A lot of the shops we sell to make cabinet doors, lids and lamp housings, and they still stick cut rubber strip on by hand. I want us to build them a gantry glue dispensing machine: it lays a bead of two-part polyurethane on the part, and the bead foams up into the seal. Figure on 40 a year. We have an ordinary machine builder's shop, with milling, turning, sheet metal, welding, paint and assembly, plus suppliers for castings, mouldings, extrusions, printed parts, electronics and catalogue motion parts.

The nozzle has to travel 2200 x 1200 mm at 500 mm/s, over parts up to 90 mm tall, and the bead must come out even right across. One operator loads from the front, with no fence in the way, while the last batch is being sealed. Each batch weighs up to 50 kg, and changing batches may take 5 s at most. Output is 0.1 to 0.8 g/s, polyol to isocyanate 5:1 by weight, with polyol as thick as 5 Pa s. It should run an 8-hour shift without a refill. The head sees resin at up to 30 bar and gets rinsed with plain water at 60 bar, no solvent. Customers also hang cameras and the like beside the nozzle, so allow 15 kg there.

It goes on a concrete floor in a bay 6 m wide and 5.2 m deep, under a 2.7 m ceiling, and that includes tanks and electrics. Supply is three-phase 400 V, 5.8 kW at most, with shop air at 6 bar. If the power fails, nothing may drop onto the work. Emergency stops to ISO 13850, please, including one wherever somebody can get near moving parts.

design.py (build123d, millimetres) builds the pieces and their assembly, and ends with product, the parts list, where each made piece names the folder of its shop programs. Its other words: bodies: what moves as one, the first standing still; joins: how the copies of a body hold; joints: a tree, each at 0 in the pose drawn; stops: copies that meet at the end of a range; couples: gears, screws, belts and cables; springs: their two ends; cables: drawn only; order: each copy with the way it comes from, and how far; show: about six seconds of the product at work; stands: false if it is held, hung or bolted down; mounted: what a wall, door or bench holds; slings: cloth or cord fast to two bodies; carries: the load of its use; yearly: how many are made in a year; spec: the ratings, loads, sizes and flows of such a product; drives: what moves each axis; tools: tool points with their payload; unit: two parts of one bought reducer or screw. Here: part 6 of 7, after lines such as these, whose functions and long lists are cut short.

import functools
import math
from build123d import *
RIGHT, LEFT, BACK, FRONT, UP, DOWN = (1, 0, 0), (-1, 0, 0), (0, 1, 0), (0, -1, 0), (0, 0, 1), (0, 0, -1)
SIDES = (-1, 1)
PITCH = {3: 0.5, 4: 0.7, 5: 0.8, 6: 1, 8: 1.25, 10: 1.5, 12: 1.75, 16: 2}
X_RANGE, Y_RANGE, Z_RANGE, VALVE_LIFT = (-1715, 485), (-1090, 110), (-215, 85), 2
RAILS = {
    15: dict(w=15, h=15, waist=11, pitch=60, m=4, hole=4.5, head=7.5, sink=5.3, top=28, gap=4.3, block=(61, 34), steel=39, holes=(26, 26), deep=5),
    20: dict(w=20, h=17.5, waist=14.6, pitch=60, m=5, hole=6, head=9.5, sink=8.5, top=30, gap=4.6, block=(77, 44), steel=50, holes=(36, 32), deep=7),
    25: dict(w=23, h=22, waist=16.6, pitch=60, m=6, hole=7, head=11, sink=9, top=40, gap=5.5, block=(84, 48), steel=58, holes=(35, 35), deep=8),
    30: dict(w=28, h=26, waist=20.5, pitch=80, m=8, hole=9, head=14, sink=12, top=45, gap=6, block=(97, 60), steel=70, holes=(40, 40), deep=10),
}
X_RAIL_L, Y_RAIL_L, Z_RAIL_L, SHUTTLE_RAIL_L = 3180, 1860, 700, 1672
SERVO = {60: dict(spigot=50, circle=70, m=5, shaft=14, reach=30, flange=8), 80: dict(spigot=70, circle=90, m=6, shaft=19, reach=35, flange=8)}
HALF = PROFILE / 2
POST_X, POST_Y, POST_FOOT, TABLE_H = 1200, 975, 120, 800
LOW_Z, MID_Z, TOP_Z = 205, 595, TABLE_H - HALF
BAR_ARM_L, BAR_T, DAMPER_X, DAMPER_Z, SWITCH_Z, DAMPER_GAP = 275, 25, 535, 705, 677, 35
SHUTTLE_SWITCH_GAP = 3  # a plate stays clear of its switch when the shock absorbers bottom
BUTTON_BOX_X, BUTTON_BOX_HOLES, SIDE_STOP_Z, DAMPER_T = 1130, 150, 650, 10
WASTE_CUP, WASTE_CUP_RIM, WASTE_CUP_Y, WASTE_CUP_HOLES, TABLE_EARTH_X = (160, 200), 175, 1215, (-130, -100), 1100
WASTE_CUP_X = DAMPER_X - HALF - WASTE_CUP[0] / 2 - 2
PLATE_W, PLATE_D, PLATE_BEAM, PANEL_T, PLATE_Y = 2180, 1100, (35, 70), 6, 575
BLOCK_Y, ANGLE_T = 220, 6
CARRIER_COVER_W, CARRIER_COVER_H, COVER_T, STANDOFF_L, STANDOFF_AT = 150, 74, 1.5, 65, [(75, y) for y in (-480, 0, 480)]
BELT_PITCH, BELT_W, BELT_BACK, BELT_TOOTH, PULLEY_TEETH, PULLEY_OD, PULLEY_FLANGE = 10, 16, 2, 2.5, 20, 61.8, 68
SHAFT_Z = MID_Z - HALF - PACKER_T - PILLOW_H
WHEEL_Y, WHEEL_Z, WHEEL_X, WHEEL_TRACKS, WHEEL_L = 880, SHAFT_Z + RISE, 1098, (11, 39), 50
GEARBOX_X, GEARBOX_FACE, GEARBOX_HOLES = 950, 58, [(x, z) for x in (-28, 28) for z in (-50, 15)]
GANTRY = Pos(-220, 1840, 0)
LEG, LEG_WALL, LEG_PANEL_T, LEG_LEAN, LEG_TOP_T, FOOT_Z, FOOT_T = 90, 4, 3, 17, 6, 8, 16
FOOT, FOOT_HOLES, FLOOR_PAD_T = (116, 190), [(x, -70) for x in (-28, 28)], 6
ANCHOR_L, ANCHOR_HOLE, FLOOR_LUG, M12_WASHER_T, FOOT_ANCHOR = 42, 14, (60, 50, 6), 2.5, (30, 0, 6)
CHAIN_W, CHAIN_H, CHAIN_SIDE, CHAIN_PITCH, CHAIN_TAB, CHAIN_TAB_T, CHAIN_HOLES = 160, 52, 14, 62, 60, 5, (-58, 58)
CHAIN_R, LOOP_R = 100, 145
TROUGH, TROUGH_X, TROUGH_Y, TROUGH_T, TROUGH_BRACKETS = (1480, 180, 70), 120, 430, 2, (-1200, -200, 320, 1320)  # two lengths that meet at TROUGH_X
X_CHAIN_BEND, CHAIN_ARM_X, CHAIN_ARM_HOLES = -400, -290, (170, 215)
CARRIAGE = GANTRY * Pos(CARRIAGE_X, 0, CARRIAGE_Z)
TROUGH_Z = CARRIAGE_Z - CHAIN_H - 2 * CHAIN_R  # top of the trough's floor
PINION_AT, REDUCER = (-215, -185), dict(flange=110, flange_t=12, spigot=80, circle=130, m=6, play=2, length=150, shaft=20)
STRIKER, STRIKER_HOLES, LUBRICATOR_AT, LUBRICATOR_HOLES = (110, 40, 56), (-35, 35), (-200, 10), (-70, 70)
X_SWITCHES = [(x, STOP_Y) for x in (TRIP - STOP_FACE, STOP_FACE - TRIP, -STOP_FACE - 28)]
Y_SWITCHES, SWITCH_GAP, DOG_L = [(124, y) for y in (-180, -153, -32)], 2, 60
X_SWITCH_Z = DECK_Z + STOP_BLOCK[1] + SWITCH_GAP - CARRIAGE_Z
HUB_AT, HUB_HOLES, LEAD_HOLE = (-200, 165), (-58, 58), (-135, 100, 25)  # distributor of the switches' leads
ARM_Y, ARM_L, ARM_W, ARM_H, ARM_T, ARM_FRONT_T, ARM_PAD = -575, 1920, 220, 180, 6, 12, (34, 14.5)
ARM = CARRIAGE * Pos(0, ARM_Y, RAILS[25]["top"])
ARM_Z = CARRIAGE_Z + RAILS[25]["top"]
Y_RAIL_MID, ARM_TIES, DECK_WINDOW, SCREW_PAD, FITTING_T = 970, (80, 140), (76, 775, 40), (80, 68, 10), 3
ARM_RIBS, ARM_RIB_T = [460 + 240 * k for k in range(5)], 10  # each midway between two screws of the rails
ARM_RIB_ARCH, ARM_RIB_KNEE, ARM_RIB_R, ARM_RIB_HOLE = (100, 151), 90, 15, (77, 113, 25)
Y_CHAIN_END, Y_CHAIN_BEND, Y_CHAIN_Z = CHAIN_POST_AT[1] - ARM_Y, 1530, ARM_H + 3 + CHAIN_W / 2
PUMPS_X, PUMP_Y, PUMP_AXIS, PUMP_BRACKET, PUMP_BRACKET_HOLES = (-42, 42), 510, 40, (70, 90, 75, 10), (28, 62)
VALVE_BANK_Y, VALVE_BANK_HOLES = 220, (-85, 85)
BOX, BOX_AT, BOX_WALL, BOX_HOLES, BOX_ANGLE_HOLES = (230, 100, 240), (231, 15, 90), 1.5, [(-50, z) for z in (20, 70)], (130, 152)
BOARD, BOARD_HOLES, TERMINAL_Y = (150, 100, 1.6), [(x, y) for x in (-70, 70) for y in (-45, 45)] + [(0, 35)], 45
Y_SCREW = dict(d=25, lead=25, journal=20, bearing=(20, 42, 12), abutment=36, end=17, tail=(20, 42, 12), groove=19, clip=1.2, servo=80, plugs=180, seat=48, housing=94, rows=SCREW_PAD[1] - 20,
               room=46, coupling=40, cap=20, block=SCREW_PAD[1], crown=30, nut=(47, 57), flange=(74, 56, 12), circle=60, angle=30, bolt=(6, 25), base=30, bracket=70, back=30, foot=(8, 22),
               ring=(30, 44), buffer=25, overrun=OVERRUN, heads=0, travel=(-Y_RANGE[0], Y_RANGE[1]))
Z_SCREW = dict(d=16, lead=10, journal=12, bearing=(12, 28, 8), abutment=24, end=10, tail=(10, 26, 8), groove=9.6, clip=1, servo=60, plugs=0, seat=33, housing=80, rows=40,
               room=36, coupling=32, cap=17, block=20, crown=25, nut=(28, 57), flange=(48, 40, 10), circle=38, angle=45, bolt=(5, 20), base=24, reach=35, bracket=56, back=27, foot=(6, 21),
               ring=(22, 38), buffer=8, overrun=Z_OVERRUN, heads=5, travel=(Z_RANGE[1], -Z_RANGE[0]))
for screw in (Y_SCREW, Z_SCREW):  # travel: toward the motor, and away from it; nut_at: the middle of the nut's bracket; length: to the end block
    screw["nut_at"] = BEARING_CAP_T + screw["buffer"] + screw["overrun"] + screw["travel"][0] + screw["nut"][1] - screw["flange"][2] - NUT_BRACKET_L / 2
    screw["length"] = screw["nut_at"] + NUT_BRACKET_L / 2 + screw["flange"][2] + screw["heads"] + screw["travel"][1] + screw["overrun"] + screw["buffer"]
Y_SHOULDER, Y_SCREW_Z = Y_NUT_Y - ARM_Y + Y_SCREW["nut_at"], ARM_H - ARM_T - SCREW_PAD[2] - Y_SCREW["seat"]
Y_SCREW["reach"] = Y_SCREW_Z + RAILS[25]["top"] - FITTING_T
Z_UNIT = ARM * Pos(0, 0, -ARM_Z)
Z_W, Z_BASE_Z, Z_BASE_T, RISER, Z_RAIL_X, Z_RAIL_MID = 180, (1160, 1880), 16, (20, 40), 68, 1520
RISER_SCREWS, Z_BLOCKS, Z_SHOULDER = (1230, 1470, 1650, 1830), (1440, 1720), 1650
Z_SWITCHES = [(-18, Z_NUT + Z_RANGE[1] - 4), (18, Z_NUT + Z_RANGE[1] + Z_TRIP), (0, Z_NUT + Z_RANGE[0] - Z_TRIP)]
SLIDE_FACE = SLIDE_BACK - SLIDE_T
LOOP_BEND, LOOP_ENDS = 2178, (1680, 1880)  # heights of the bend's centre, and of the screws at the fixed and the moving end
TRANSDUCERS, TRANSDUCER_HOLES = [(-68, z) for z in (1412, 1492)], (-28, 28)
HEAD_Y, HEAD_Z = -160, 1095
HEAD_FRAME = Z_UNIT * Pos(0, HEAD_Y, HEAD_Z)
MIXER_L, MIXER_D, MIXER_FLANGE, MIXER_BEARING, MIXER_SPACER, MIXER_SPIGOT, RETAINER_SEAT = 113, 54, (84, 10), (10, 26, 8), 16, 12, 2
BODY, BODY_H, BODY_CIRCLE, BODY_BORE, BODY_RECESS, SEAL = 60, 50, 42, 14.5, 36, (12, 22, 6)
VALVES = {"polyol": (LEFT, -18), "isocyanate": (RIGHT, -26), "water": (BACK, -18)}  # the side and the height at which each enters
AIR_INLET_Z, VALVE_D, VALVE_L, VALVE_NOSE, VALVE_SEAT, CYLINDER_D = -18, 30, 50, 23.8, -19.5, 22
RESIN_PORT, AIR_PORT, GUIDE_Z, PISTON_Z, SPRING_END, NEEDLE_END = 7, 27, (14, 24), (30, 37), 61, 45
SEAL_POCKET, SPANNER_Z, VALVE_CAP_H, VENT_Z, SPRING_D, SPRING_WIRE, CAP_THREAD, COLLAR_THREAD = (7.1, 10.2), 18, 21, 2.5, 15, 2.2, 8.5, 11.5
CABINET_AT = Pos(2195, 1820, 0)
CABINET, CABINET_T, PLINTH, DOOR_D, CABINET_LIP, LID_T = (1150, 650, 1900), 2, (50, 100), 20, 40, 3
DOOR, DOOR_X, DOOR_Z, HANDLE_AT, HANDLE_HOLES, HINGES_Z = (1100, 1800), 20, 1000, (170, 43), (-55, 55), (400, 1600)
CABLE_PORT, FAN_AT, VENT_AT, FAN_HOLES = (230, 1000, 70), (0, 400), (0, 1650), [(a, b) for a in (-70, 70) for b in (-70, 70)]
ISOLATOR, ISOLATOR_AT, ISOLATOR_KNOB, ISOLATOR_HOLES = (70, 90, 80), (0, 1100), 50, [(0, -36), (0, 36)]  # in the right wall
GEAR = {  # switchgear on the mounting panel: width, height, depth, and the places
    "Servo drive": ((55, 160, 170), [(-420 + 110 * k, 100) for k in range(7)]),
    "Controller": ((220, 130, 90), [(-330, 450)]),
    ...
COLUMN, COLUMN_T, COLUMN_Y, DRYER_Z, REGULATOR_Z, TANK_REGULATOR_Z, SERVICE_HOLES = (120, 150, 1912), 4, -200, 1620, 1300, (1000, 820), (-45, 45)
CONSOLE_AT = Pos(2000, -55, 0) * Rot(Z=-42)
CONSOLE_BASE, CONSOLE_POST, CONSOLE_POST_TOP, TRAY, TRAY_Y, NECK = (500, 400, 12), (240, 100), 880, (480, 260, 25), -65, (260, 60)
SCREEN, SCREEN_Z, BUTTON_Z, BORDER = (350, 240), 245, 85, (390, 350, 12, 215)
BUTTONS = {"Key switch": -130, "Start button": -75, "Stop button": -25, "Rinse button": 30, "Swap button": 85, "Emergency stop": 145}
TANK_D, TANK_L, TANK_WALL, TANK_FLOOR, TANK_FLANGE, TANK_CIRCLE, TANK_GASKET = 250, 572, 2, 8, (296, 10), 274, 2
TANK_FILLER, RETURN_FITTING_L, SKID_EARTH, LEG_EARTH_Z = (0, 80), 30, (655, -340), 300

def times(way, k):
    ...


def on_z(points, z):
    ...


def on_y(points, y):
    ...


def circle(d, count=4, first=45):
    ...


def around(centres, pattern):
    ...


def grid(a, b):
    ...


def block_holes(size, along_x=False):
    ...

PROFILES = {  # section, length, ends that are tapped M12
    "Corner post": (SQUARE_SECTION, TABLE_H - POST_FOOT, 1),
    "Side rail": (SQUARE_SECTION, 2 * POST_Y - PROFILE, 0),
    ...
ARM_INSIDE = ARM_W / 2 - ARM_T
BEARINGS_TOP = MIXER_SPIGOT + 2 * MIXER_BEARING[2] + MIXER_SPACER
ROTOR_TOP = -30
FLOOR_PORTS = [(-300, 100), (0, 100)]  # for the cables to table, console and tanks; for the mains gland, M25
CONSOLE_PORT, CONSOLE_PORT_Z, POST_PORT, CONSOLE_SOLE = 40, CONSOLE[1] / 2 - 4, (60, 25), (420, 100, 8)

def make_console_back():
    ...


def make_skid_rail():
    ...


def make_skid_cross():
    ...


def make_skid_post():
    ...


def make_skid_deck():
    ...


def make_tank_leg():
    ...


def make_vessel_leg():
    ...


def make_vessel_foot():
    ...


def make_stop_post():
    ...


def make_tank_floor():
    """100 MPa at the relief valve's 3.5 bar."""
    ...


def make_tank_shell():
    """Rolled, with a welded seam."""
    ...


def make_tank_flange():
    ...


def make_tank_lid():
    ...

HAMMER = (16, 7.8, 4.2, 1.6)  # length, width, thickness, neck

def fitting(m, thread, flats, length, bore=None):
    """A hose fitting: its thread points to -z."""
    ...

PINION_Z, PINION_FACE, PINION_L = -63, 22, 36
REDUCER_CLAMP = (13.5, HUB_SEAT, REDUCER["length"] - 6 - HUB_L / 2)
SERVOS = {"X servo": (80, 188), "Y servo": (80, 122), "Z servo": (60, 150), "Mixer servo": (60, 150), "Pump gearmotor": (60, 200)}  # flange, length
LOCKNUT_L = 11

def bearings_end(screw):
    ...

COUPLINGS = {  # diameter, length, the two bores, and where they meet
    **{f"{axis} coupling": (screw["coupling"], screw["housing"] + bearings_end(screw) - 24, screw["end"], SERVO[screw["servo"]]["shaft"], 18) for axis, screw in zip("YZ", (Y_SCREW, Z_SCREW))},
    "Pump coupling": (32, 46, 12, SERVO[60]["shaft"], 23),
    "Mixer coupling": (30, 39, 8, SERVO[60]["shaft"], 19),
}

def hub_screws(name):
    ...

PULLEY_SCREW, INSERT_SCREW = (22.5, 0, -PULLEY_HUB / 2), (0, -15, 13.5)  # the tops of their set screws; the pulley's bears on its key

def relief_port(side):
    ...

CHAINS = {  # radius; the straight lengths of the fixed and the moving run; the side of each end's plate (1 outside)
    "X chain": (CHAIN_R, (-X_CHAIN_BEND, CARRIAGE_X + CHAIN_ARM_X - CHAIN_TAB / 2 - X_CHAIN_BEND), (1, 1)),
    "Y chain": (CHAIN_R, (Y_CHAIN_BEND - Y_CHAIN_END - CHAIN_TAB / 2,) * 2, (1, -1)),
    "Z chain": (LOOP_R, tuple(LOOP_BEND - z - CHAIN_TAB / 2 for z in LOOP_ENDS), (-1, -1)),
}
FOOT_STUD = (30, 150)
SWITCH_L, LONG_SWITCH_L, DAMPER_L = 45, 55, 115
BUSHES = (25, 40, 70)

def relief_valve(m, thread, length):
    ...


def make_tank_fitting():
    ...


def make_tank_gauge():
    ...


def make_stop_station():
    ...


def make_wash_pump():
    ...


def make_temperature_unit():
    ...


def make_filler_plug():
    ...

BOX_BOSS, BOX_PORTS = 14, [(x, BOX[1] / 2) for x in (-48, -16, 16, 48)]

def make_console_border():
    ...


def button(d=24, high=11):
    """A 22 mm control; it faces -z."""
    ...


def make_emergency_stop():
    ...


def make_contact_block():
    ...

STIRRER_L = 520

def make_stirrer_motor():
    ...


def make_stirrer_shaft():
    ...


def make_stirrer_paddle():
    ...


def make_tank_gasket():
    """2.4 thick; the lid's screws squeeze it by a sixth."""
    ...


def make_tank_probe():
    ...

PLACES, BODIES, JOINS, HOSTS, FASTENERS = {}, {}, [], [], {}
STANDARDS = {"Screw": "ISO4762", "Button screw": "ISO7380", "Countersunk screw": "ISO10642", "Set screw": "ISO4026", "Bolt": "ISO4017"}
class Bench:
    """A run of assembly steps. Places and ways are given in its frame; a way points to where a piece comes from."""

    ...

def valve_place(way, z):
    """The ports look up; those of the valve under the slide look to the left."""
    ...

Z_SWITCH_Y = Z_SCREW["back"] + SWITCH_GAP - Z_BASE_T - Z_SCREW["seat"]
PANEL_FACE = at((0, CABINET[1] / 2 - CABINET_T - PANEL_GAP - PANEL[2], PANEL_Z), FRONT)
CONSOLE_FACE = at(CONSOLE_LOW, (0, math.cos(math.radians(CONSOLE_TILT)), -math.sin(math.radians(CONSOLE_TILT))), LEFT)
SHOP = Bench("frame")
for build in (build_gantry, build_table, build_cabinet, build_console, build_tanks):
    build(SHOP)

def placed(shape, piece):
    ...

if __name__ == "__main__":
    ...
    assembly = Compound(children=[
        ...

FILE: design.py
        *placed(make_console_border(), "Console border"),  # Console border
        *placed(button(14, 24), "Key switch"),  # Key switch
        *placed(button(), "Start button"),  # Start button
        *placed(button(), "Stop button"),  # Stop button
        *placed(button(), "Rinse button"),  # Rinse button
        *placed(button(), "Swap button"),  # Swap button
        *placed(make_emergency_stop(), "Emergency stop"),  # Emergency stop
        *placed(make_contact_block(), "Contact block"),  # Contact block
        *placed(make_console_back(), "Console back"),  # Console back
        *placed(make_skid_deck(), "Skid deck"),  # Skid deck
        *placed(make_skid_post(), "Skid post"),  # Skid post
        *placed(make_skid_rail(), "Skid rail"),  # Skid rail
        *placed(make_skid_cross(), "Skid cross"),  # Skid cross
        *placed(make_tank_leg(), "Tank leg"),  # Tank leg
        *placed(make_tank_floor(), "Tank floor"),  # Tank floor
        *placed(make_tank_shell(), "Tank shell"),  # Tank shell
        *placed(make_tank_flange(), "Tank flange"),  # Tank flange
        *placed(fitting(12, TANK_FLOOR, 22, 60, 8), "Outlet valve"),  # Outlet valve
        *placed(make_tank_gasket(), "Tank gasket"),  # Tank gasket
        *placed(make_tank_lid(), "Tank lid"),  # Tank lid
        *placed(make_stirrer_motor(), "Stirrer motor"),  # Stirrer motor
        *placed(make_stirrer_shaft(), "Stirrer shaft"),  # Stirrer shaft
        *placed(make_stirrer_paddle(), "Stirrer paddle"),  # Stirrer paddle
        *placed(make_tank_fitting(), "Tank fitting"),  # Tank fitting
        *placed(make_filler_plug(), "Filler plug"),  # Filler plug
        *placed(make_tank_probe(), "Tank probe"),  # Tank probe
        *placed(make_tank_gauge(), "Tank gauge"),  # Tank gauge
        *placed(relief_valve(12, 9, 40), "Tank relief valve"),  # Tank relief valve
        *placed(fitting(12, 9, 17, RETURN_FITTING_L), "Return fitting"),  # Return fitting
        *placed(make_wash_pump(), "Wash pump"),  # Wash pump
        *placed(make_temperature_unit(), "Temperature unit"),  # Temperature unit
        *placed(make_stop_post(), "Stop post"),  # Stop post
        *placed(make_stop_station(), "Stop station"),  # Stop station
        *placed(make_vessel_foot(), "Vessel foot"),  # Vessel foot
        *placed(make_vessel_leg(), "Vessel leg"),  # Vessel leg
    ])


# ---------------------------------------------------------------- the product

WHITE, BLUE, RED, GREY, BLACK = "#ece9e2 paint", "#1592cf paint", "#e8523c paint", "#2c2e31 paint", "black plastic"
STEEL, SHEET, ALU, EXTRUSION, STAINLESS = "mild steel S235", "steel DC01", "aluminium 6061-T6", "aluminium 6063-T6", "stainless steel 304"


def made(material, finish, *names):
    return {name: {"folder": name.lower().replace(" ", "_"), "material": material, "finish": finish} for name in names}


def bought(description, grams, finish="steel", threads=(), **more):
    return {"bought": description, "grams": grams, "finish": finish, **({"threads": threads} if threads else {}), **more}


def female(d, points, way, length, pitch=None, male=False):
    return [{"male": male, "d": d, "pitch": pitch or PITCH[d], "from": list(p), "to": [a + length * b for a, b in zip(p, way)]} for p in points]


def male(d, z0, z1, pitch=None):
    return female(d, [(0, 0, z0)], UP, z1 - z0, pitch, True)


def bore(d, z0, z1, pitch=None):
    return female(d, [(0, 0, z0)], UP, z1 - z0, pitch)


def hub_threads(seats):
    return female(3, [(x, -0.5, z) for x, _, z in seats], FRONT, 7)


def guide(size, length, grams_a_metre):
    return bought(f"profile rail {size} x {length}", round(grams_a_metre * length / 1000))


def block(size, grams):
    r = RAILS[size]
    return bought(f"ball block for profile rail {size}, with wipers and grease nipple", grams, threads=female(r["m"], on_z(block_holes(size, True), r["top"]), DOWN, r["deep"]))


def motor(name, description, case, rotor):
    return {name: bought(description, case, BLACK), f"{name} shaft": bought(description, rotor)}


def rings(name, description, grams=None):
    return {f"{name} {part} ring": bought(description, share * grams) if grams else {"bought": description} for part, share in (("inner", 0.25), ("outer", 0.75))}


def screw_set(axis, screw, grams, thrust, tail):
    name, end = f"ball screw {screw['d']} x {screw['lead']}, C5, ends machined", bearings_end(screw)
    return {
        f"{axis} ball screw": bought(name, grams[0], threads=male(screw["journal"], end - LOCKNUT_L - 1, end + 1, 1)),
        f"{axis} ball nut": bought(name, grams[1]),
        f"{axis} locknut": bought(f"precision locknut M{screw['journal']} x 1", round(1.6 * screw["journal"]), "blackened steel", bore(screw["journal"], 0, LOCKNUT_L, 1)),
        **rings(f"{axis} thrust bearing", thrust, grams[2]),
        **rings(f"{axis} tail bearing", tail),
        f"{axis} circlip": {"bought": f"circlip DIN 471 {screw['tail'][0]} x {screw['clip']}", "finish": "blackened steel", "material": "spring steel", "flexible": True},
    }


REDUCER_NAME, SHUTTLE_GEAR, RACK_SET = "planetary reducer 90, 10:1, 80 Nm", "servo gearmotor 230 V 400 W, worm gear 15:1, hollow shaft 20", "rack and pinion set, module 2, hardened"
STIRRER, WHEEL_UNIT = "stirrer gear motor 24 V 25 W 60 rpm with shaft and seals for 4 bar", "idler pulley T10, 20 teeth, two tracks, with ball bearings"
PUMP_NAME, PUMP_KINDS = "gear metering pump {} cc a turn, stainless, with a bypass from outlet to inlet", (("Polyol", 0.6, -1), ("Isocyanate", 0.2, 1))
SWITCHGEAR = {
    "Servo drive": ("servo drive 230 V 1 kW, 7 A rated, 21 A peak, safe torque off", 1300, "dark grey plastic"),
    "Controller": ("CNC controller 24 V 30 W with EtherCAT and I/O", 1600, "dark grey plastic"),
    "Power supply": ("power supply 230 V to 24 V 10 A", 950, "aluminium"),
    "Safety relay": ("safety relay 24 V, two channels, with contacts that open at once and after 0.2 s", 200, "yellow plastic"),
    "Contactor": ("contactor 25 A, coil 24 V", 400, "light grey plastic"),
    "Breaker": ("circuit breaker 3 x C16", 350, "white plastic"),
    "Motor starter": ("motor starter: contactor 9 A, coil 24 V, with overload relay 4 to 6.3 A", 500, "light grey plastic"),
    "Mains filter": ("mains filter 3 x 400 V 20 A", 1200, "aluminium"),
    "Terminal row": ("row of terminals with earth bar", 900, "light grey plastic"),
    "Signal terminals": ("row of terminals for 24 V and signals, with fuses", 600, "light grey plastic"),
}
BUTTON_COLOURS = ("black", "green", "red", "green", "white", "red")

PIECES = {
    **made(EXTRUSION, "aluminium", *PROFILES, "Carrier angle", "Lower bracket", "Box angle"),
    **made("phenolic laminate", "#e9e7ee plastic", "Plate panel"),
    **made(ALU, "aluminium", "Short fence", "Long fence", "Side fence", "Lower clamp", "Upper clamp", "Wheel bracket", "Gearbox plate", "Rail stop", "Damper bracket", "Pump bracket", "Knee plate", "Pillow packer",
           "Damper rib", "Cover lug",
           *[f"{axis} {part}" for axis in "YZ" for part in ("motor housing", "bearing cap", "end block", "nut bracket")], "Z base", "Z riser", "Z slide", "Head bracket",
           "Mixer housing", "Seal retainer", "Valve piston", "Valve cap", "Chamber collar"),
    **made(ALU, RED, "Cover end", "Grip"),
    **made(ALU, GREY, "Grip lug"),
    **made(SHEET, RED, "Belt cover"),
    **made(SHEET, GREY, "Roof"),
    **made(SHEET, WHITE, "Carrier cover", "Trough", "Cabinet shell", "Cabinet door", "Keyboard tray", "Console frame"),
    **made(STEEL, WHITE, "Beam tube", "Beam end plate", "Beam rib", "Beam deck", "Beam floor", "Front post", "Rear post", "Leg bar", "Leg panel", "Leg head plate", "Leg top plate", "End cap", "Gusset",
           "Brace", "Foot plate", "Rail pad", "Rack pad", "Stop block", "Trough bracket", "Cabinet roof", "Cabinet floor", "Plinth tube", "Panel boss", "Service column", "Column cap",
           "Console base", "Console post", "Console neck", "Console front", "Console back", "Console boss", "Console sole", "Skid rail", "Skid cross", "Skid post", "Skid deck", "Tank leg",
           "Floor lug", "Stop post"),
    **made(STEEL, BLUE, "Arm side", "Arm deck", "Arm pad", "Arm front", "Arm rear", "Arm tie", "Switch dog", "Screw pad", "Arm rib"),
    **made(STEEL, "blackened steel", "Fitting plate"),
    **made("PA12", "light grey plastic", "Pulley guard"),
    **made(STEEL, "zinc steel", "Floor pad", "Carriage plate", "Striker", "Chain arm", "Mounting panel"),
    **made("steel C45", "blackened steel", "Inner spacer", "Outer spacer"),
    **made("hardened shaft steel", "steel", "Cross shaft"),
    **made(STAINLESS, "stainless steel", "Head body", "Mixer rotor", "Mixing chamber", "Valve body", "Valve spring", "Vessel leg", "Vessel foot",
           "Tank floor", "Tank shell", "Tank flange", "Tank lid"),
    **made("stainless steel 420", "stainless steel", "Mixer shaft", "Valve needle"),
    **made("brass C360", "brass", "Needle guide"),
    **made("FR4", "green plastic", "Valve board"),
    **{name: {"bought": f"{STANDARDS[kind]} M{m}x{length}"} for name, (kind, m, length) in FASTENERS.items()},
    **{f"Nut M{m}": {"bought": f"ISO4032 M{m}"} for m in (3, 12, 16)},
    "Lock nut M6": {"bought": "ISO7040 M6"},
    "Sensor nut": {"bought": "ISO4035 M12x1"},
    "Damper nut": {"bought": "ISO4035 M14x1.5"},
    "Washer M8": {"bought": "ISO7089 M8"},
    "Washer M12": {"bought": "ISO7089 M12"},
    "Foot shim": bought("levelling shim 13 x 30 x 2", 9, "zinc steel"),
    "Anchor rod": bought("bonded floor anchor M12", 37, "zinc steel", male(12, 0, ANCHOR_L)),
    "Concrete screw": bought("concrete screw 8, pan head", 7, "zinc steel"),
    "Heavy washer": bought("washer DIN 7349 6.4 x 17 x 3", 5, "zinc steel"),
    "End washer": bought("shaft end washer 6.6 x 28 x 3", 14, "blackened steel"),
    "Seal washer": bought("washer ISO 7089 3.2 x 7 x 0.5, stainless A4", 0.1, "stainless steel"),
    **{f"Thin nut M{m}": {"bought": f"ISO4035 M{m}"} for m in (6, 12)},
    **{f"Hammer nut M{m}": bought(f"hammer nut M{m} for groove 8", 4, "zinc steel", bore(m, -HAMMER[2], HAMMER[3])) for m in (5, 6)},
    "Mixer nut": {"bought": "ISO4035 M10x0.75"},
    "Dowel": {"bought": "ISO2338 6x24"},
    "Key": bought("parallel key DIN 6885 A 6 x 6 x 28", 7),
    "Shim ring": bought("shim ring DIN 988 10 x 14.5 x 1", 0.7),
    "Standoff": bought("hexagon spacer M5 x 65", 25, "zinc steel", male(5, -ANGLE_T, 0) + bore(5, STANDOFF_L - 12, STANDOFF_L)),
    "Eye bolt": bought("eye bolt DIN 580 M12", 180, "zinc steel", male(12, -20, 0)),
    "Corner bracket": bought("die-cast corner bracket 50 x 50 x 40", 55, "aluminium"),
    "Post cap": bought("end cap for profile 50 x 50", 8, BLACK),
    "Plate cap": bought("end cap for profile 35 x 70", 8, BLACK),
    "Bar cap": bought("end cap for profile 25 x 50", 4, BLACK),
    "Foot cap": bought("foot plate for profile 50 x 50", 55, "zinc steel"),
    "Foot stud": bought("bolt-down levelling foot 100, M12 x 120", 150, "zinc steel", male(12, FOOT_STUD[0], FOOT_STUD[1])),
    "Foot base": bought("bolt-down levelling foot 100, M12 x 120", 130, BLACK),
    "Edge band": bought("edge band 6 x 1, ABS", 14, BLACK),
    "X rail": guide(30, X_RAIL_L, 4470),
    "Y rail": guide(25, Y_RAIL_L, 3210),
    "Z rail": guide(15, Z_RAIL_L, 1450),
    "Shuttle rail": guide(20, SHUTTLE_RAIL_L, 2210),
    **{f"Block {size}": block(size, grams) for size, grams in zip(RAILS, (180, 300, 510, 880))},
    "Rack": bought(RACK_SET, 8600, "blackened steel"),
    "Pinion": bought(RACK_SET, 350, "blackened steel"),
    "Reducer flange": bought(REDUCER_NAME, 1100, "aluminium"),
    "Reducer case": bought(REDUCER_NAME, 1300, "aluminium", female(SERVO[80]["m"], on_z(circle(SERVO[80]["circle"]), REDUCER["length"]), DOWN, 14)),
    "Reducer output": bought(REDUCER_NAME, 1000, threads=bore(6, PINION_Z + 0.5, PINION_Z + 16)),
    "Reducer input": bought(REDUCER_NAME, 300, threads=hub_threads([REDUCER_CLAMP])),
    **motor("X servo", "servo motor 230 V 1 kW, 3.2 Nm, 3000 rpm, with 23 bit encoder", 3000, 800),
    **motor("Y servo", "servo motor 230 V 750 W, 2.4 Nm, 3000 rpm, with 23 bit encoder", 2000, 600),
    **motor("Z servo", "servo motor 230 V 400 W, 1.27 Nm, 3000 rpm, with 24 V brake and 23 bit encoder", 1500, 350),

    **motor("Mixer servo", "servo motor 230 V 750 W, 1.43 Nm, 5000 rpm, with encoder", 1400, 400),
    **motor("Pump gearmotor", "servo gearmotor 230 V 200 W, planetary 20:1, with encoder", 1800, 450),
    **screw_set("Y", Y_SCREW, (5100, 660, 68), "angular-contact ball bearing 7004", "BEARING 6004"),
    **screw_set("Z", Z_SCREW, (470, 200, 24), "angular-contact ball bearing 7001", "BEARING 6000"),
    **rings("Mixer bearing", "BEARING 6000"),
    "Ring buffer": bought("ring buffer 38 x 22 x 8, polyurethane", 7, "yellow plastic", material="TPU"),
    "Y buffer": bought("ring buffer 44 x 30 x 25, polyurethane, 25 J", 24, "yellow plastic", material="TPU"),
    "X buffer": bought("stop buffer 40 x 40, M8, polyurethane, 50 J", 70, "black rubber", male(8, -15, 0)),
    "Shock absorber": bought("shock absorber M14 x 1.5, stroke 12, 20 J", 90, "blackened steel", male(14, 10, DAMPER_L - 15, 1.5)),
    "Proximity switch": bought("inductive sensor M12, 24 V PNP, range 4 on all metals", 30, "chrome", male(12, 0, SWITCH_L - 6, 1)),
    "Long proximity switch": bought("inductive sensor M12 long, 24 V PNP, range 4 on all metals", 35, "chrome", male(12, 0, LONG_SWITCH_L - 6, 1)),
    "Sensor hub": bought("sensor distributor 24 V, eight ports", 150, "dark grey plastic"),
    "Lubricator": bought("central lubricator 24 V 20 W, 1 litre of way oil", 2200, "light grey plastic"),
    "Oil distributor": bought("oil distributor with eleven metering units", 220, "brass"),
    "Slide oil distributor": bought("oil distributor with five metering units", 140, "brass"),
    "Rack brush": bought("oil brush 16, M10 x 1", 20, "brass", male(10, 0, 12, 1)),
    "Shuttle gearmotor": bought(SHUTTLE_GEAR, 3400, BLACK, female(6, on_y(GEARBOX_HOLES, -GEARBOX_FACE), BACK, 12)),
    "Shuttle gear hub": bought(SHUTTLE_GEAR, 700),
    "Pillow block": bought("pillow block bearing UCP204", 500, "#3f6f58 paint"),
    "Pillow insert": bought("pillow block bearing UCP204", 160, threads=female(5, [INSERT_SCREW], BACK, 5)),
    "Drive pulley": bought("toothed pulley T10, 20 teeth, bore 20 with keyway", 170, "aluminium", female(6, [PULLEY_SCREW], LEFT, 9.7)),
    "Belt wheel": bought(WHEEL_UNIT, 380, "aluminium"),
    "Wheel sleeve": bought(WHEEL_UNIT, 130),
    "Clamp plate": bought("belt clamping plate T10 x 16", 70, "aluminium"),
    "Drive belt": bought("toothed belt 16 T10 x 680", 50, "black rubber", material="TPU", flexible=True),
    "Shuttle belt": bought("toothed belt 16 T10 x 3720", 290, "black rubber", material="TPU", flexible=True),
    **{name: bought(f"cable chain 35 x 130, radius {r}", round(2.4 * (math.pi * r + sum(runs))), BLACK, material="nylon") for name, (r, runs, _) in CHAINS.items()},
    **{f"{side} bellows": bought("pleated way cover 650 x 72, coated fabric", 2200, "black fabric", material="fabric") for side in ("Left", "Right")},
    **{f"{kind} pump": bought(PUMP_NAME.format(cc), 1300, "stainless steel", female(10, [relief_port(side)], (0, -side, 0), 10, 1)) for kind, cc, side in PUMP_KINDS},
    **{f"{kind} pump shaft": bought(PUMP_NAME.format(cc), 80, "stainless steel") for kind, cc, _ in PUMP_KINDS},
    "Pump relief valve": bought("relief cartridge M10 x 1, 55 bar, stainless", 50, "stainless steel", male(10, -8, 0, 1)),
    "Return valve": bought("recirculation valve, stainless, 100 bar: open through a back-pressure spring, shut by air", 350, "stainless steel"),
    "Valve seat": {"bought": "valve seat 6 x 1.5 x 2.5, tungsten carbide, lapped", "finish": "steel"},
    **{name: bought(f"bellows coupling {d}, bores {a} and {b}", round(d * d * length / 700), "aluminium", hub_threads(hub_screws(name))) for name, (d, length, a, b, _) in COUPLINGS.items()},
    "Valve bank": bought("manifold with four 3/2 solenoid valves 24 V 2 W", 1100, BLACK),
    "Pressure transducer": bought("in-line pressure transducer 0 to 100 bar, 24 V", 320, BLACK),
    "Lip seal": bought("rotary shaft seal 12 x 22 x 6, spring-loaded PTFE lip, 100 bar", 4, "black rubber", material="rubber FKM"),
    "Piston seal": bought("O-ring 19 x 1.5", 1, "black rubber", material="rubber NBR"),
    "Needle seal": bought("O-ring 3 x 2.5", 0.2, "black rubber", material="rubber FKM"),
    "Chamber gasket": bought("O-ring 19 x 1.5", 1, "black rubber", material="rubber FKM"),
    "Valve washer": bought("sealing washer DIN 7603 14 x 20 x 1", 1, "aluminium"),
    "Resin fitting": bought("hose fitting M8 x 1 taper, stainless", 12, "stainless steel", male(8, -5, 0, 1)),
    "Air fitting": bought("push-in fitting M5 for tube 6", 5, "chrome", male(5, -3.5, 0)),
    "Air check valve": bought("elbow check valve M8 x 1 taper, 100 bar, for tube 6", 14, "chrome", male(8, -7, 0, 1)),
    "Nozzle": bought("dispensing nozzle M6, bore 1.5, stainless", 8, "stainless steel", male(6, 0, 7)),
    "Junction box": bought("terminal box 230 x 240 x 100, IP65", 1900, WHITE, female(4, on_y(grid(BOX[0] - 16, BOX[2] - 16), 0), BACK, 12)
                           + female(3, on_y(around([(0, -45)], BOARD_HOLES), BOX[1] - BOX_WALL - BOX_BOSS), BACK, 10) + female(20, on_z(BOX_PORTS, BOX[2] / 2), DOWN, 9, 1.5)),
    "Junction lid": bought("lid of the terminal box 230 x 240", 800, WHITE),
    "Cable gland": bought("cable gland M20 x 1.5", 12, BLACK, male(20, -8, 0, 1.5)),
    "Button box": bought("control station 24 V with a run button and an emergency stop", 300, "light grey plastic"),
    **{name: bought(*data) for name, data in SWITCHGEAR.items()},
    "Isolator": bought("main switch 400 V 32 A, for mounting in a wall", 300, "light grey plastic", female(4, on_z(ISOLATOR_HOLES, 0), DOWN, 12)),
    **{f"Cable bush {d}": bought(f"cable bush {d}", d // 6, "black rubber", material="rubber NBR") for d in BUSHES},
    "Mains gland": bought("cable gland M25 x 1.5", 20, BLACK, male(25, -12, 0, 1.5)),
    "Gland nut": bought("lock nut M25 x 1.5 for a cable gland", 4, BLACK, bore(25, 0, 6, 1.5)),
    "Earth stud": bought("weld-on earth stud M6 with nut and cable lug", 12, "zinc steel", material=STEEL),
    "Earth lug": bought("ring terminal M6 with toothed washer", 4, "zinc steel"),
    "Waste cup": bought("drain pot 160 x 200 with splash lid, holder and hose tail 25", 400, "white plastic"),
    "Waste can": bought("canister 10 litres, HDPE, in a holder", 650, "white plastic"),
    "Stop station": bought("emergency stop station 24 V, two channels, released by its key", 300, "yellow plastic"),
    "Filter fan": bought("filter fan 24 V 8 W", 700, "light grey plastic", female(4, on_z(FAN_HOLES, 0), UP, 10)),
    "Exhaust filter": bought("exhaust filter 160", 200, "light grey plastic", female(4, on_z(FAN_HOLES, 0), UP, 10)),
    **{name: bought("weld-on hinge 16 x 100 with a stop at 100 degrees", 80, WHITE, material=STEEL) for name in ("Hinge pin", "Hinge leaf")},
    **{name: bought("rod lock for a swing handle", grams, "zinc steel", material=STEEL) for name, grams in (("Door lock", 600), ("Door bolt", 240))},
    "Door handle": bought("swing handle with lock", 250, BLACK, female(5, [(0, z, 0) for z in HANDLE_HOLES], UP, 10)),
    "Air dryer": bought("membrane air dryer 10 bar", 900, "aluminium"),
    "Air regulator": bought("filter regulator 10 bar with pressure switch", 450, "dark grey plastic"),
    "Tank regulator": bought("filter regulator 0.5 to 4 bar with non-return valve", 450, "dark grey plastic"),
    "Touch screen": bought("touch panel 15 inch, 24 V 25 W", 3000, "light grey plastic", female(4, on_z(grid(SCREEN[0] - 14, SCREEN[1] - 14), 0), DOWN, 6)),
    "Screen glass": bought("touch panel 15 inch, 24 V 25 W", 300, "#3c4a48 plastic"),
    "Console border": bought("bezel 390 x 350", 60, BLACK),
    **{name: bought(f"{name.lower()} 22 mm", 30, f"{colour} plastic", male(22, 2, 18, 1)) for name, colour in zip(BUTTONS, BUTTON_COLOURS)},
    "Contact block": bought("contact block 24 V 2 A with ring nut", 25, BLACK, bore(22, 0, 17, 1)),
    "Tank gasket": bought("flange gasket 296 x 240 x 2.4", 80, "black rubber", material="rubber FKM"),
    "Stirrer motor": bought(STIRRER, 1600, "aluminium", male(20, -14, 0, 1.5)),
    "Stirrer shaft": bought(STIRRER, 600, "stainless steel", male(12, -STIRRER_L, 25 - STIRRER_L)),
    "Stirrer paddle": bought("stirrer blade 180, M12, stainless", 220, "stainless steel", bore(12, 0, 25)),
    "Outlet valve": bought("outlet valve with strainer and seal, M12 x 1, stainless", 90, "stainless steel", male(12, -TANK_FLOOR, 0, 1)),
    "Tank fitting": bought("3/2 hand valve that shuts and vents, with non-return valve and seal, M12 x 1", 90, "chrome", male(12, -9, 0, 1)),
    "Tank gauge": bought("pressure gauge 50, 0 to 6 bar, with seal, M12 x 1", 80, "chrome", male(12, -9, 0, 1)),
    "Tank relief valve": bought("relief valve 3.5 bar with seal, M12 x 1", 60, "chrome", male(12, -9, 0, 1)),
    "Return fitting": bought("hose fitting with non-return valve and seal, M12 x 1, stainless", 40, "stainless steel", male(12, -9, 0, 1)),
    "Filler plug": bought("screw plug DIN 910 M26 x 1.5 with seal, stainless", 90, "stainless steel", male(26, -10, 0, 1.5)),
    "Tank probe": bought("level and temperature probe 24 V with seal, M12 x 1", 260, "stainless steel", male(12, -10, 0, 1)),
    "Wash pump": bought("high-pressure water pump 230 V 750 W, 60 bar, with unloader valve", 14000, "#1f5fae paint"),
    "Temperature unit": bought("temperature control unit 230 V 1 kW with two heat exchangers, two outputs for heated hoses, thermostat and thermal fuse", 28000, WHITE),
}
for piece, threads in {
    "Mixer shaft": male(6, ROTOR_TOP - 12, ROTOR_TOP - 2) + male(10, BEARINGS_TOP + 0.5, BEARINGS_TOP + 8, 0.75),
    "Mixer rotor": bore(6, -14, 0),
    "Head body": bore(30, -BODY_H, COLLAR_THREAD - BODY_H, 1.5) + [t for way, z in VALVES.values() for t in female(14, [(way[0] * BODY / 2, way[1] * BODY / 2, z)], times(way, -1), 12, 1)],
    "Chamber collar": male(30, -9, 0, 1.5),
    "Valve body": male(14, -11, -2, 1) + bore(26, VALVE_L - CAP_THREAD, VALVE_L, 1) + bore(10, GUIDE_Z[0] + 2.5, GUIDE_Z[1], 1),
    "Needle guide": male(10, 4, GUIDE_Z[1] - GUIDE_Z[0], 1),
    "Valve cap": male(26, -7, -2, 1) + bore(6, SPRING_END - VALVE_L, VALVE_CAP_H),
    "Foot plate": female(16, on_z(FOOT_HOLES, 0), UP, FOOT_T),
    "Damper bracket": female(14, [(0, 0, DAMPER_Z - MID_Z - HALF)], RIGHT, DAMPER_T, 1.5),
    "Valve needle": male(3, PISTON_Z[0], NEEDLE_END),
    "Valve piston": bore(3, 0, PISTON_Z[1] - PISTON_Z[0]),
}.items():
    PIECES[piece]["threads"] = threads


def spot(frame, *p):
    return Bench("frame", frame).point(p)


def joint(name, kind, on, moves, frame, axis=UP, **more):
    return {"name": name, "type": kind, "on": on, "moves": moves, "at": spot(frame, 0, 0, 0), "axis": Bench(on, frame).way(axis), **more}


def to_buffers(travel, overrun):
    return [travel[0] - overrun, travel[1] + overrun]


def drive(name, motor_name, rated, peak, speed, number=1, **more):
    return {"joint": name, "by": [f"{motor_name}-{number}", f"{motor_name} shaft-{number}"], "rated": rated, "peak": peak, "speed": speed, **more}


SHUTTLE, WHEEL_TURN = 2 * PLATE_Y, 360 / (PULLEY_TEETH * BELT_PITCH)  # mm; degrees a mm
VALVE_FRAMES = {name: HEAD_FRAME * valve_place(*place) for name, place in VALVES.items()}
RESINS = {"polyol valve": VALVE_LIFT, "isocyanate valve": VALVE_LIFT}
OVER_CUP = {"X": WASTE_CUP_X - HEAD_FRAME.position.X, "Y": WASTE_CUP_Y - HEAD_FRAME.position.Y}

# Supply rails
#   3 x 400 V, 16 A: mains cable, isolator, filter, breaker 1, two contactors in series; behind them one phase of 230 V goes to each servo drive and, through breaker 3,
#   to the temperature unit and to the motor starter, by which the controller runs the wash pump for a rinse only. Breaker 2 feeds the power supply.
#   24 V, 10 A: power supply to controller, safety relay and signal terminals; from these to Z brake, touch panel, fan, stirrers, lubricator, sensor hub and valve board.
# The four emergency stops (console, table's front and left side, skid) lie in series, in two channels, and reach the safety relay through the signal terminals. It tells the controller at once,
# which brakes all axes; after 0.2 s it drops both contactors and the safe torque off, which is looped through the seven drives, and the Z brake closes (stop category 1).
# The arm's tail sweeps over the tanks: whoever goes to them presses the stop on the skid, which only its key releases.
# Drives 1 to 7 feed X, Y, the two pumps, Z (with its brake), the mixer and the shuttle: each has a motor cable of 1.5 mm2 and an encoder cable, and EtherCAT runs from one to the next.
# The six switches of X and Y and the lubricator reach the controller through the sensor hub; the three of Z, both transducers and the solenoid valves through the valve board.
# The shuttle's switches, the button box, the console, the tanks' probes and the air regulator's pressure switch reach it through the signal terminals.
# The terminal row's earth bar reaches the cabinet, its door, the gantry, the table and the skid; motors, wash pump and temperature unit are earthed by their cables.
# The table has no fence: the shuttle runs only while the run button on the front bar is held, and a plate's switch must be made before Z goes down.
# Air: the works' supply at 6 bar, dryer, regulator, valve bank (three needle valves and the drying air). One regulator holds the resin tanks at 3 bar, another the rinse vessel;
# each lid has a non-return valve, a hand valve that shuts and vents it, a gauge and a relief valve.
# Resin: tank, temperature unit, heated hose, pump, transducer, needle valve, chamber. Between beads the needle valve is shut,
# and the resin goes home through the return valve, which the needle's own air shuts. The transducer stops a pump at 50 bar; its relief valve opens at 55 bar, to its inlet.
# Rinse: vessel, wash pump (its unloader spills to the vessel), needle valve, chamber. The waste cup stands behind the plates, where the nozzle reaches it at any time.
# Oil: the lubricator feeds the twelve blocks of X, Y and Z, both ball nuts and the rack's brush, each through a metering unit.
CABLES = []
FEED, HEATED, DRAIN, OIL, EARTH = (12, "#f0dfe2 plastic"), (16, "black rubber"), (25, "#f0dfe2 plastic"), (4, "#e6dcc0 plastic"), (5, "#9bbd2a plastic")
POWER, SIGNAL, LEAD, HOSE, TUBE = (8, "black rubber"), (6, "black rubber"), (3.5, "black rubber"), (8, "#f0dfe2 plastic"), (6, "#e8404f plastic")


def path(body, frame, *corners):
    """Corners in a frame; a fourth number says how far from the corner its bend begins."""
    return [(body, (frame * Pos(*corner[:3])).position, *corner[3:]) for corner in corners]


def lay(kind, *paths):
    d, finish = kind
    corners = [corner for part in paths for corner in part]
    ways = [(b[1] - a[1]) for a, b in zip(corners, corners[1:])]
    points = [(corners[0][0], corners[0][1], ways[0])]
    rooms = [way.length * (0.5 if 0 < k < len(ways) - 1 else 0.9) for k, way in enumerate(ways)]
    for (body, corner, *bend), before, after, *room in zip(corners[1:], ways, ways[1:], rooms, rooms[1:]):
        cut = min(max(bend[0], 3 * d) if bend else 5 * d, *room)
        points += [(body, corner - before.normalized() * cut, before), (body, corner + after.normalized() * cut, after)]
    points.append((corners[-1][0], corners[-1][1], ways[-1]))
    points = [point for point, last in zip(points, [None, *points]) if not last or (point[1] - last[1]).length > 1]
    CABLES.append({"d": d, "finish": finish, "through": [[body, [round(v, 1) for v in p], [round(v, 3) for v in way.normalized()]] for body, p, way in points]})


WORLD = Location()
PORT = Pos(CABINET_AT.position.X - CABINET[0] / 2, CABINET_AT.position.Y + CABLE_PORT[0], CABLE_PORT[1])
GAP_X = PORT.position.X - 70  # between the cabinet and the beam
FRONT_RUN, BACK_RUN = 1050, GAP_X - 90  # where the cables on the floor turn to the table and to the tanks
TROUGH_MIDDLE = TROUGH_Z + CHAIN_H / 2


def lane(number):
    """Across the chain, and toward the outside of its bend; 18 and 19, in the middle, are the heated hoses'."""
    if number > 17:
        return -6, 9 if number == 18 else -9
    return 12 * (number % 9) - (57 if number % 9 < 4 else 39), 7 if number < 9 else -7


def gear(name, number, x=0, side=-1, out=60):
    """The start of a cable at a unit's terminals, in the panel's frame."""
    (_, h, d), places = GEAR[name]
    u, v = places[number]
    return [(u + x, v + side * h / 2, min(d - 15, 70)), (u + x, v + side * (h / 2 + out), min(d - 15, 70))]


def to_port(number, start):
    """From a unit in the cabinet, through its wall, to the trough."""
    u, v = lane(number)
    y, z = 10 * (number % 5 - 2), 11 * (number // 5) - 16
    x = start[0][0] + PANEL_FACE.position.X + CABINET[0] / 2
    return path("frame", CABINET_AT * PANEL_FACE, start[0]) + path("frame", PORT, (x, y, z), (-70 - v, y, z)) + path("frame", WORLD, (GAP_X - v, GANTRY.position.Y + TROUGH_Y + u + 8, TROUGH_MIDDLE - v))


def x_chain(number):
    u, v = lane(number)
    r, x, y = CHAIN_R + v, X_CHAIN_BEND - CHAIN_R - v, TROUGH_Y + u
    return path("frame", GANTRY, (x, y, TROUGH_MIDDLE - v, r)) + path("carriage", GANTRY, (x, y, TROUGH_MIDDLE - v + 2 * r, r)) + path("carriage", CARRIAGE, (-215 + v, y, v - CHAIN_H / 2, 36))


def y_chain(number):
    u, v = lane(number)
    r, z, y = CHAIN_R + v, Y_CHAIN_Z + u, Y_CHAIN_END - 110 + v
    return path("carriage", ARM, (-215 + v, TROUGH_Y + u - ARM_Y, z), (-215 + v, y, z, 50), (-r, y, z, 50), (-r, Y_CHAIN_BEND + r, z, r)) + path("arm", ARM, (r, Y_CHAIN_BEND + r, z, r))


def y_exit(number, y=790):
    u, v = lane(number)
    return (CHAIN_R + v, y, Y_CHAIN_Z + u)


LOOP_Y = SLIDE_FACE - CHAIN_H / 2 + LOOP_R


def z_chain(number):
    u, v = lane(number)
    r = LOOP_R + v
    return path("arm", Z_UNIT, (u, LOOP_Y + r, 1575 + v), (u, LOOP_Y + r, LOOP_BEND + r, r)) + path("slide", Z_UNIT, (u, LOOP_Y - r, LOOP_BEND + r, r), (u, LOOP_Y - r, 1800, 40))


def to_z_chain(number, target):
    """Between the front roof posts."""
    u, v = lane(target)
    return path("arm", ARM, y_exit(number), (u / 2, 560, 318 + v), (u / 2, 340, 318 + v))


def hanging(*corners):
    return path("slide", Z_UNIT, *[(*corner, 200) for corner in corners[:-1]], corners[-1])


def lay_servo_cables():
    for k, (kind, plug) in enumerate(((POWER, 39), (SIGNAL, 13))):  # plug: its distance from the motor's back
        def feed(drive_number, number):
            return to_port(number, gear("Servo drive", drive_number, 24 * k - 12)) + x_chain(number)

        u, v = lane(k)
        z, y = REDUCER["length"] + SERVOS["X servo"][1] - plug, PINION_AT[1] + 53
        lay(kind, feed(0, k), path("carriage", CARRIAGE, (-215 + v, TROUGH_Y + u, 385 + 12 * k), (-215, y + 80 + 30 * k, 385 + 12 * k), (-215, y + 80 + 30 * k, z), (-215, y, z)))
        n, y, x, window = 9 + k, Y_SHOULDER + Y_SCREW["housing"] + SERVOS["Y servo"][1] - plug, ARM_INSIDE - 8, DECK_WINDOW[1] + 6 - 12 * k
        down = [(DECK_WINDOW[0] + 8, window, y_exit(n)[2]), *[(ARM_RIB_HOLE[0], along, ARM_RIB_HOLE[1] + 4 - 8 * k) for along in (window, ARM_RIBS[-1] + 80)]]  # and on through the ribs, clear of the nut
        lay(kind, feed(1, n), y_chain(n), path("arm", ARM, y_exit(n, 850), *down, (x, ARM_RIBS[-1] + 200, Y_SCREW_Z - 12 * k), (x, y, Y_SCREW_Z - 8 * k), (53, y, Y_SCREW_Z)))
        for pump, x in enumerate(PUMPS_X):
            n, y = 7 + 9 * pump + k, PUMP_Y + PUMP_BRACKET[1] + SERVOS["Pump gearmotor"][1] - plug
            lay(kind, feed(2 + pump, n), y_chain(n), path("arm", ARM, y_exit(n, y), (x, y, y_exit(n)[2]), (x, y, ARM_H + PUMP_AXIS + 43)))
        n, top = 5 + k, Z_SHOULDER + Z_SCREW["housing"] + SERVOS["Z servo"][1]
        x, y, z = 48 - 12 * k, -Z_BASE_T - Z_SCREW["seat"], top - plug + 9 * k
        lay(kind, feed(4, n), y_chain(n), to_z_chain(n, 3 + k), path("arm", Z_UNIT, (12 * k - 6, 45, 1582), (x, 45, top + 70), (x, y, top + 70), (x, y, z)))
        n, z = 14 + k, HEAD_Z + MIXER_L + SERVOS["Mixer servo"][1] - plug
        lay(kind, feed(5, n), y_chain(n), to_z_chain(n, 8 + 9 * k), z_chain(8 + 9 * k), hanging((95, -165, 1560), (175 - 20 * k, HEAD_Y, z + 120), (150 - 20 * k, HEAD_Y, z), (43, HEAD_Y, z)))
        lay(kind, down_to_floor(gear("Servo drive", 6, 24 * k - 12), k, FRONT_RUN), path("frame", WORLD, (FRONT_RUN + 9 * k, -480, 12, 150), (1100 + 12 * k, -560, 470, 150),
            (1120 + 12 * k, -800, 470, 150), (1120 + 12 * k, -800, 270, 150), (820, -700, 270, 150), (840, -WHEEL_Y + 163 + 20 * k, SHAFT_Z - 4, 60), (GEARBOX_X - 10, -WHEEL_Y + 163 + 20 * k, SHAFT_Z - 4)))


def down_to_floor(start, number, turn):
    """From a unit in the cabinet, through its floor, and out under its left side."""
    x, y = FLOOR_PORTS[0][0] + 11 * (number % 4) - 16, FLOOR_PORTS[0][1] + 11 * (number // 4) - 16
    front = [(*start[1][:2], 200)] if start[1][1] > -600 else []
    return path("frame", CABINET_AT * PANEL_FACE, *start, *front) + path("frame", CABINET_AT, (x, y, 300), (x, y, 12), (turn + 9 * number - CABINET_AT.position.X, y, 12))


BOX_FRAME = ARM * Pos(*BOX_AT)
BOARD_FACE = BOX[1] - BOX_WALL - BOX_BOSS - BOARD[2]


def into_box(port, dx=0, dy=0):
    """Through a gland, to the board's terminals."""
    x, y = BOX_PORTS[port]
    return path("arm", BOX_FRAME, (x + dx, y + dy, BOX[2] / 2 + 70), (x + dx, y + dy, 70), (x + dx, BOARD_FACE - 5, 40), (x + dx, BOARD_FACE - 5, TERMINAL_Y - 42))


def lay_signal_cables():
    lay((7.5, SIGNAL[1]), to_port(11, gear("Controller", 0, -22)), x_chain(11), y_chain(11), path("arm", ARM, y_exit(11, 700), (130, 600, 280)), into_box(3))
    lay(SIGNAL, path("arm", ARM, (75, VALVE_BANK_Y, ARM_H + 15), (130, VALVE_BANK_Y, ARM_H + 15), (150, VALVE_BANK_Y - 40, 280)), into_box(2))
    u, v = lane(2)
    lay(SIGNAL, to_port(2, gear("Controller", 0, -32)), x_chain(2), path("carriage", CARRIAGE, (-215 + v, TROUGH_Y + u, 70), (HUB_AT[0], HUB_AT[1] + 30, 70), (HUB_AT[0], HUB_AT[1] + 30, 24)))
    lay(LEAD, path("carriage", CARRIAGE, (HUB_AT[0], HUB_AT[1] - 30, 24), (HUB_AT[0], HUB_AT[1] - 30, 60), (HUB_AT[0], LUBRICATOR_AT[1] + 60, 60)))
    for k, (x, y) in enumerate(X_SWITCHES):
        way = [(x, y + 24, 34), (x, 200 + 5 * k, 9), (HUB_AT[0] + 25, 200 + 5 * k, 9)]  # under the Y rails
        lay(LEAD, path("carriage", CARRIAGE, (x, y, X_SWITCH_Z + SWITCH_L), (x, y, 34), *way))
    for k, (x, y) in enumerate(Y_SWITCHES):
        hx, hy = LEAD_HOLE[0] + 4 * k - 4, LEAD_HOLE[1]
        lay(LEAD, path("carriage", CARRIAGE, (x, y, RAILS[25]["top"] - SWITCH_GAP - LONG_SWITCH_L), (x, y, -32), (hx, hy, -32), (hx, hy, 18), (hx - 15, 122 + 6 * k, 18), (HUB_AT[0] + 25, 122 + 6 * k, 18)))
    for k, (x, z) in enumerate(Z_SWITCHES):
        y = Z_SWITCH_Y + SWITCH_L
        way = [(x, y + 30 + 8 * k, z), (120, y + 30 + 8 * k, z)] if z > ARM_Z + ARM_H else [(x, 185, z), (60, 204, ARM_Z + 75), (135, 204, ARM_Z + 75), (135, 204, ARM_Z + 280)]
        lay(LEAD, path("arm", Z_UNIT, (x, y, z), *way), into_box(0, *circle(4, 3)[k]))
    for k, (x, z) in enumerate(TRANSDUCERS):
        lay(LEAD, into_box(1, 4 * k - 2)[::-1], path("arm", Z_UNIT, (130, 250, 1568), (lane(9 + k)[0], 250, 1568)), z_chain(9 + k), hanging((-110, -150, z + 160), (-130, -120, z), (x - 20, -120, z)))
    for k, s in enumerate(SIDES):
        y = s * (PLATE_Y + PLATE_D / 2 + SHUTTLE_SWITCH_GAP + LONG_SWITCH_L)
        lay(LEAD, down_to_floor(gear("Signal terminals", 0, 12 * k - 130), 2 + k, FRONT_RUN), path("frame", WORLD, (FRONT_RUN + 18 + 9 * k, s * 1015, 12), (FRONT_RUN + 18 + 9 * k, s * 1015, 555), (DAMPER_X + 110, s * 1015, 555), (DAMPER_X + 110, s * 1140, 555),
            (DAMPER_X + 110, y + s * 80, SWITCH_Z), (DAMPER_X, y + s * 80, SWITCH_Z), (DAMPER_X, y, SWITCH_Z)))
    y, z = -POST_Y - HALF - BAR_ARM_L - BAR_T / 2 + 34, MID_Z + HALF + 28
    lay(SIGNAL, down_to_floor(gear("Signal terminals", 0, -100), 4, FRONT_RUN), path("frame", WORLD, (FRONT_RUN + 36, -1015, 12), (FRONT_RUN + 36, -1015, 545), (BUTTON_BOX_X, -1160, 545), (BUTTON_BOX_X, y + 70, z), (BUTTON_BOX_X, y, z)))
    x, side = BUTTON_BOX_X - 30, -POST_X - HALF - 28  # and on to the stop on the table's left side
    lay(SIGNAL, path("frame", WORLD, (x, y, z), (x, y + 50, z), (x, y + 50, 530), (side, y + 50, 530), (side, 0, 530), (side, 0, SIDE_STOP_Z - 65)))
    for k, end in enumerate(((0, SCREEN_Z - 101, 35), (-BUTTONS["Emergency stop"], BUTTON_Z - 20, 30))):
        x, y = 9 * k - 4.5, CONSOLE_POST[1] / 2
        lay(SIGNAL, down_to_floor(gear("Signal terminals", 0, 12 * k - 80), 5 + k, FRONT_RUN), path("frame", WORLD, (FRONT_RUN + 45 + 9 * k, 1300, 12, 200), (1500, 1100, 12, 200)), path("frame", CONSOLE_AT, (x, 380, 12), (x, 260, 72), (x, 0, 72), (x, 0, 900)),
            path("frame", CONSOLE_AT * CONSOLE_FACE, (-x, 42, CONSOLE_PORT_Z), *[(end[0], 42, 30)] * k, *[(end[0], 110, 55)] * (1 - k), end))
    for x in BUTTONS.values():
        lay(LEAD, path("frame", CONSOLE_AT * CONSOLE_FACE, (-x, BUTTON_Z + 20, 30), (-x, SCREEN_Z - 101, 30)))
    start, through, z = gear("Signal terminals", 0, 0, 1)[0], (15, -20), REGULATOR_Z + 22  # the air regulator's pressure switch
    lay(LEAD, path("frame", CABINET_AT * PANEL_FACE, start), path("frame", PORT, (start[0] + CABINET[0] / 2, *through), (-20, *through), (-20, -120, -80)),
        path("frame", COLUMN_FACE, (COLUMN[0] - 20, 70, z), (-14, 70, z), (-14, 32, z)))


def lay_cabinet_wiring():
    panel, (x, y) = CABINET_AT * PANEL_FACE, FLOOR_PORTS[1]
    switch, half = CABINET_AT * Pos(CABINET[0] / 2 - ISOLATOR[2] / 2, *ISOLATOR_AT), ISOLATOR[1] / 2
    lay((16, POWER[1]), path("frame", CABINET_AT, (900, y + 300, 12), (800, y, 12), (x, y, 12), (x, y, 400)), path("frame", switch, (0, 0, -half - 200), (0, 0, -half)))
    lay(POWER, path("frame", switch, (0, 0, half), (0, 0, half + 60), (-100, 0, half + 60)), path("frame", panel, *gear("Mains filter", 0, 0, 1, 100)[::-1]))
    for kind, a, b in (
        *[(SIGNAL, ("Mains filter", 0, 10 * k - 10, -1, 80 + 10 * k), ("Breaker", k, 0, -1, 138 + 10 * k)) for k in range(2)],
        (EARTH, ("Mains filter", 0, 15, -1, 105), ("Terminal row", 0, 180, 1, 40)),
        (SIGNAL, ("Contactor", 0, 0, 1), ("Contactor", 1, 0, 1)),
        *[(SIGNAL, ("Contactor", 1, 0, -1, 70), ("Servo drive", k, 0, 1, 120)) for k in range(7)],
        (SIGNAL, ("Breaker", 2, 12, 1, 80), ("Motor starter", 0, -10, 1)),
        (SIGNAL, ("Breaker", 2, -12, -1, 90), ("Terminal row", 0, 148, 1)),
        (SIGNAL, ("Power supply", 0, -15, 1), ("Controller", 0, 60, 1)),
        (SIGNAL, ("Power supply", 0, 15, 1), ("Safety relay", 0, -6, 1, 72)),
        (LEAD, ("Safety relay", 0, 0, 1, 100), ("Controller", 0, 30, 1, 85)),
        *[(LEAD, ("Safety relay", 0, 8 - 4 * k, -1, 40 + 10 * k), ("Contactor", k, -12, -1, 50 + 10 * k)) for k in range(2)],
        (LEAD, ("Safety relay", 0, -8, -1, 75), ("Servo drive", 0, -10, 1, 145)),  # safe torque off
        *[(LEAD, ("Servo drive", k, 10, 1, 60), ("Servo drive", k + 1, -10, 1, 60)) for k in range(6)],
        (SIGNAL, ("Controller", 0, -80, -1, 40), ("Servo drive", 0, -20, 1, 100)),  # EtherCAT
        *[(SIGNAL, ("Servo drive", k, 20, 1, 40), ("Servo drive", k + 1, -20, 1, 40)) for k in range(6)],
    ):
        lay(kind, path("frame", panel, *gear(*a), *gear(*b)[::-1]))
    for kind, a, b in (  # these pass in front of the drives
        (SIGNAL, ("Breaker", 0, 0, 1), ("Contactor", 0, 12)),
        (SIGNAL, ("Breaker", 1, 0, 1), ("Power supply", 0, 0)),
        (SIGNAL, ("Breaker", 2, -12, 1), ("Contactor", 1, 12)),
        (LEAD, ("Motor starter", 0, 10, 1), ("Controller", 0, 60)),
        (SIGNAL, ("Signal terminals", 0, -100, 1), ("Power supply", 0, 20)),
        (SIGNAL, ("Signal terminals", 0, -60, 1), ("Safety relay", 0, -2)),
        (POWER, ("Signal terminals", 0, -130, 1), ("Controller", 0, 90)),
    ):
        start, end = gear(*a), gear(*b)
        lay(kind, path("frame", panel, *start, (*start[1][:2], 220), (*end[1][:2], 220), *end[::-1]))
    lay(LEAD, path("frame", panel, *gear("Signal terminals", 0, 130)), path("frame", CABINET_AT, (400, FAN_AT[0], FAN_AT[1] + 40), (CABINET[0] / 2 + 2, FAN_AT[0], FAN_AT[1] + 40)))
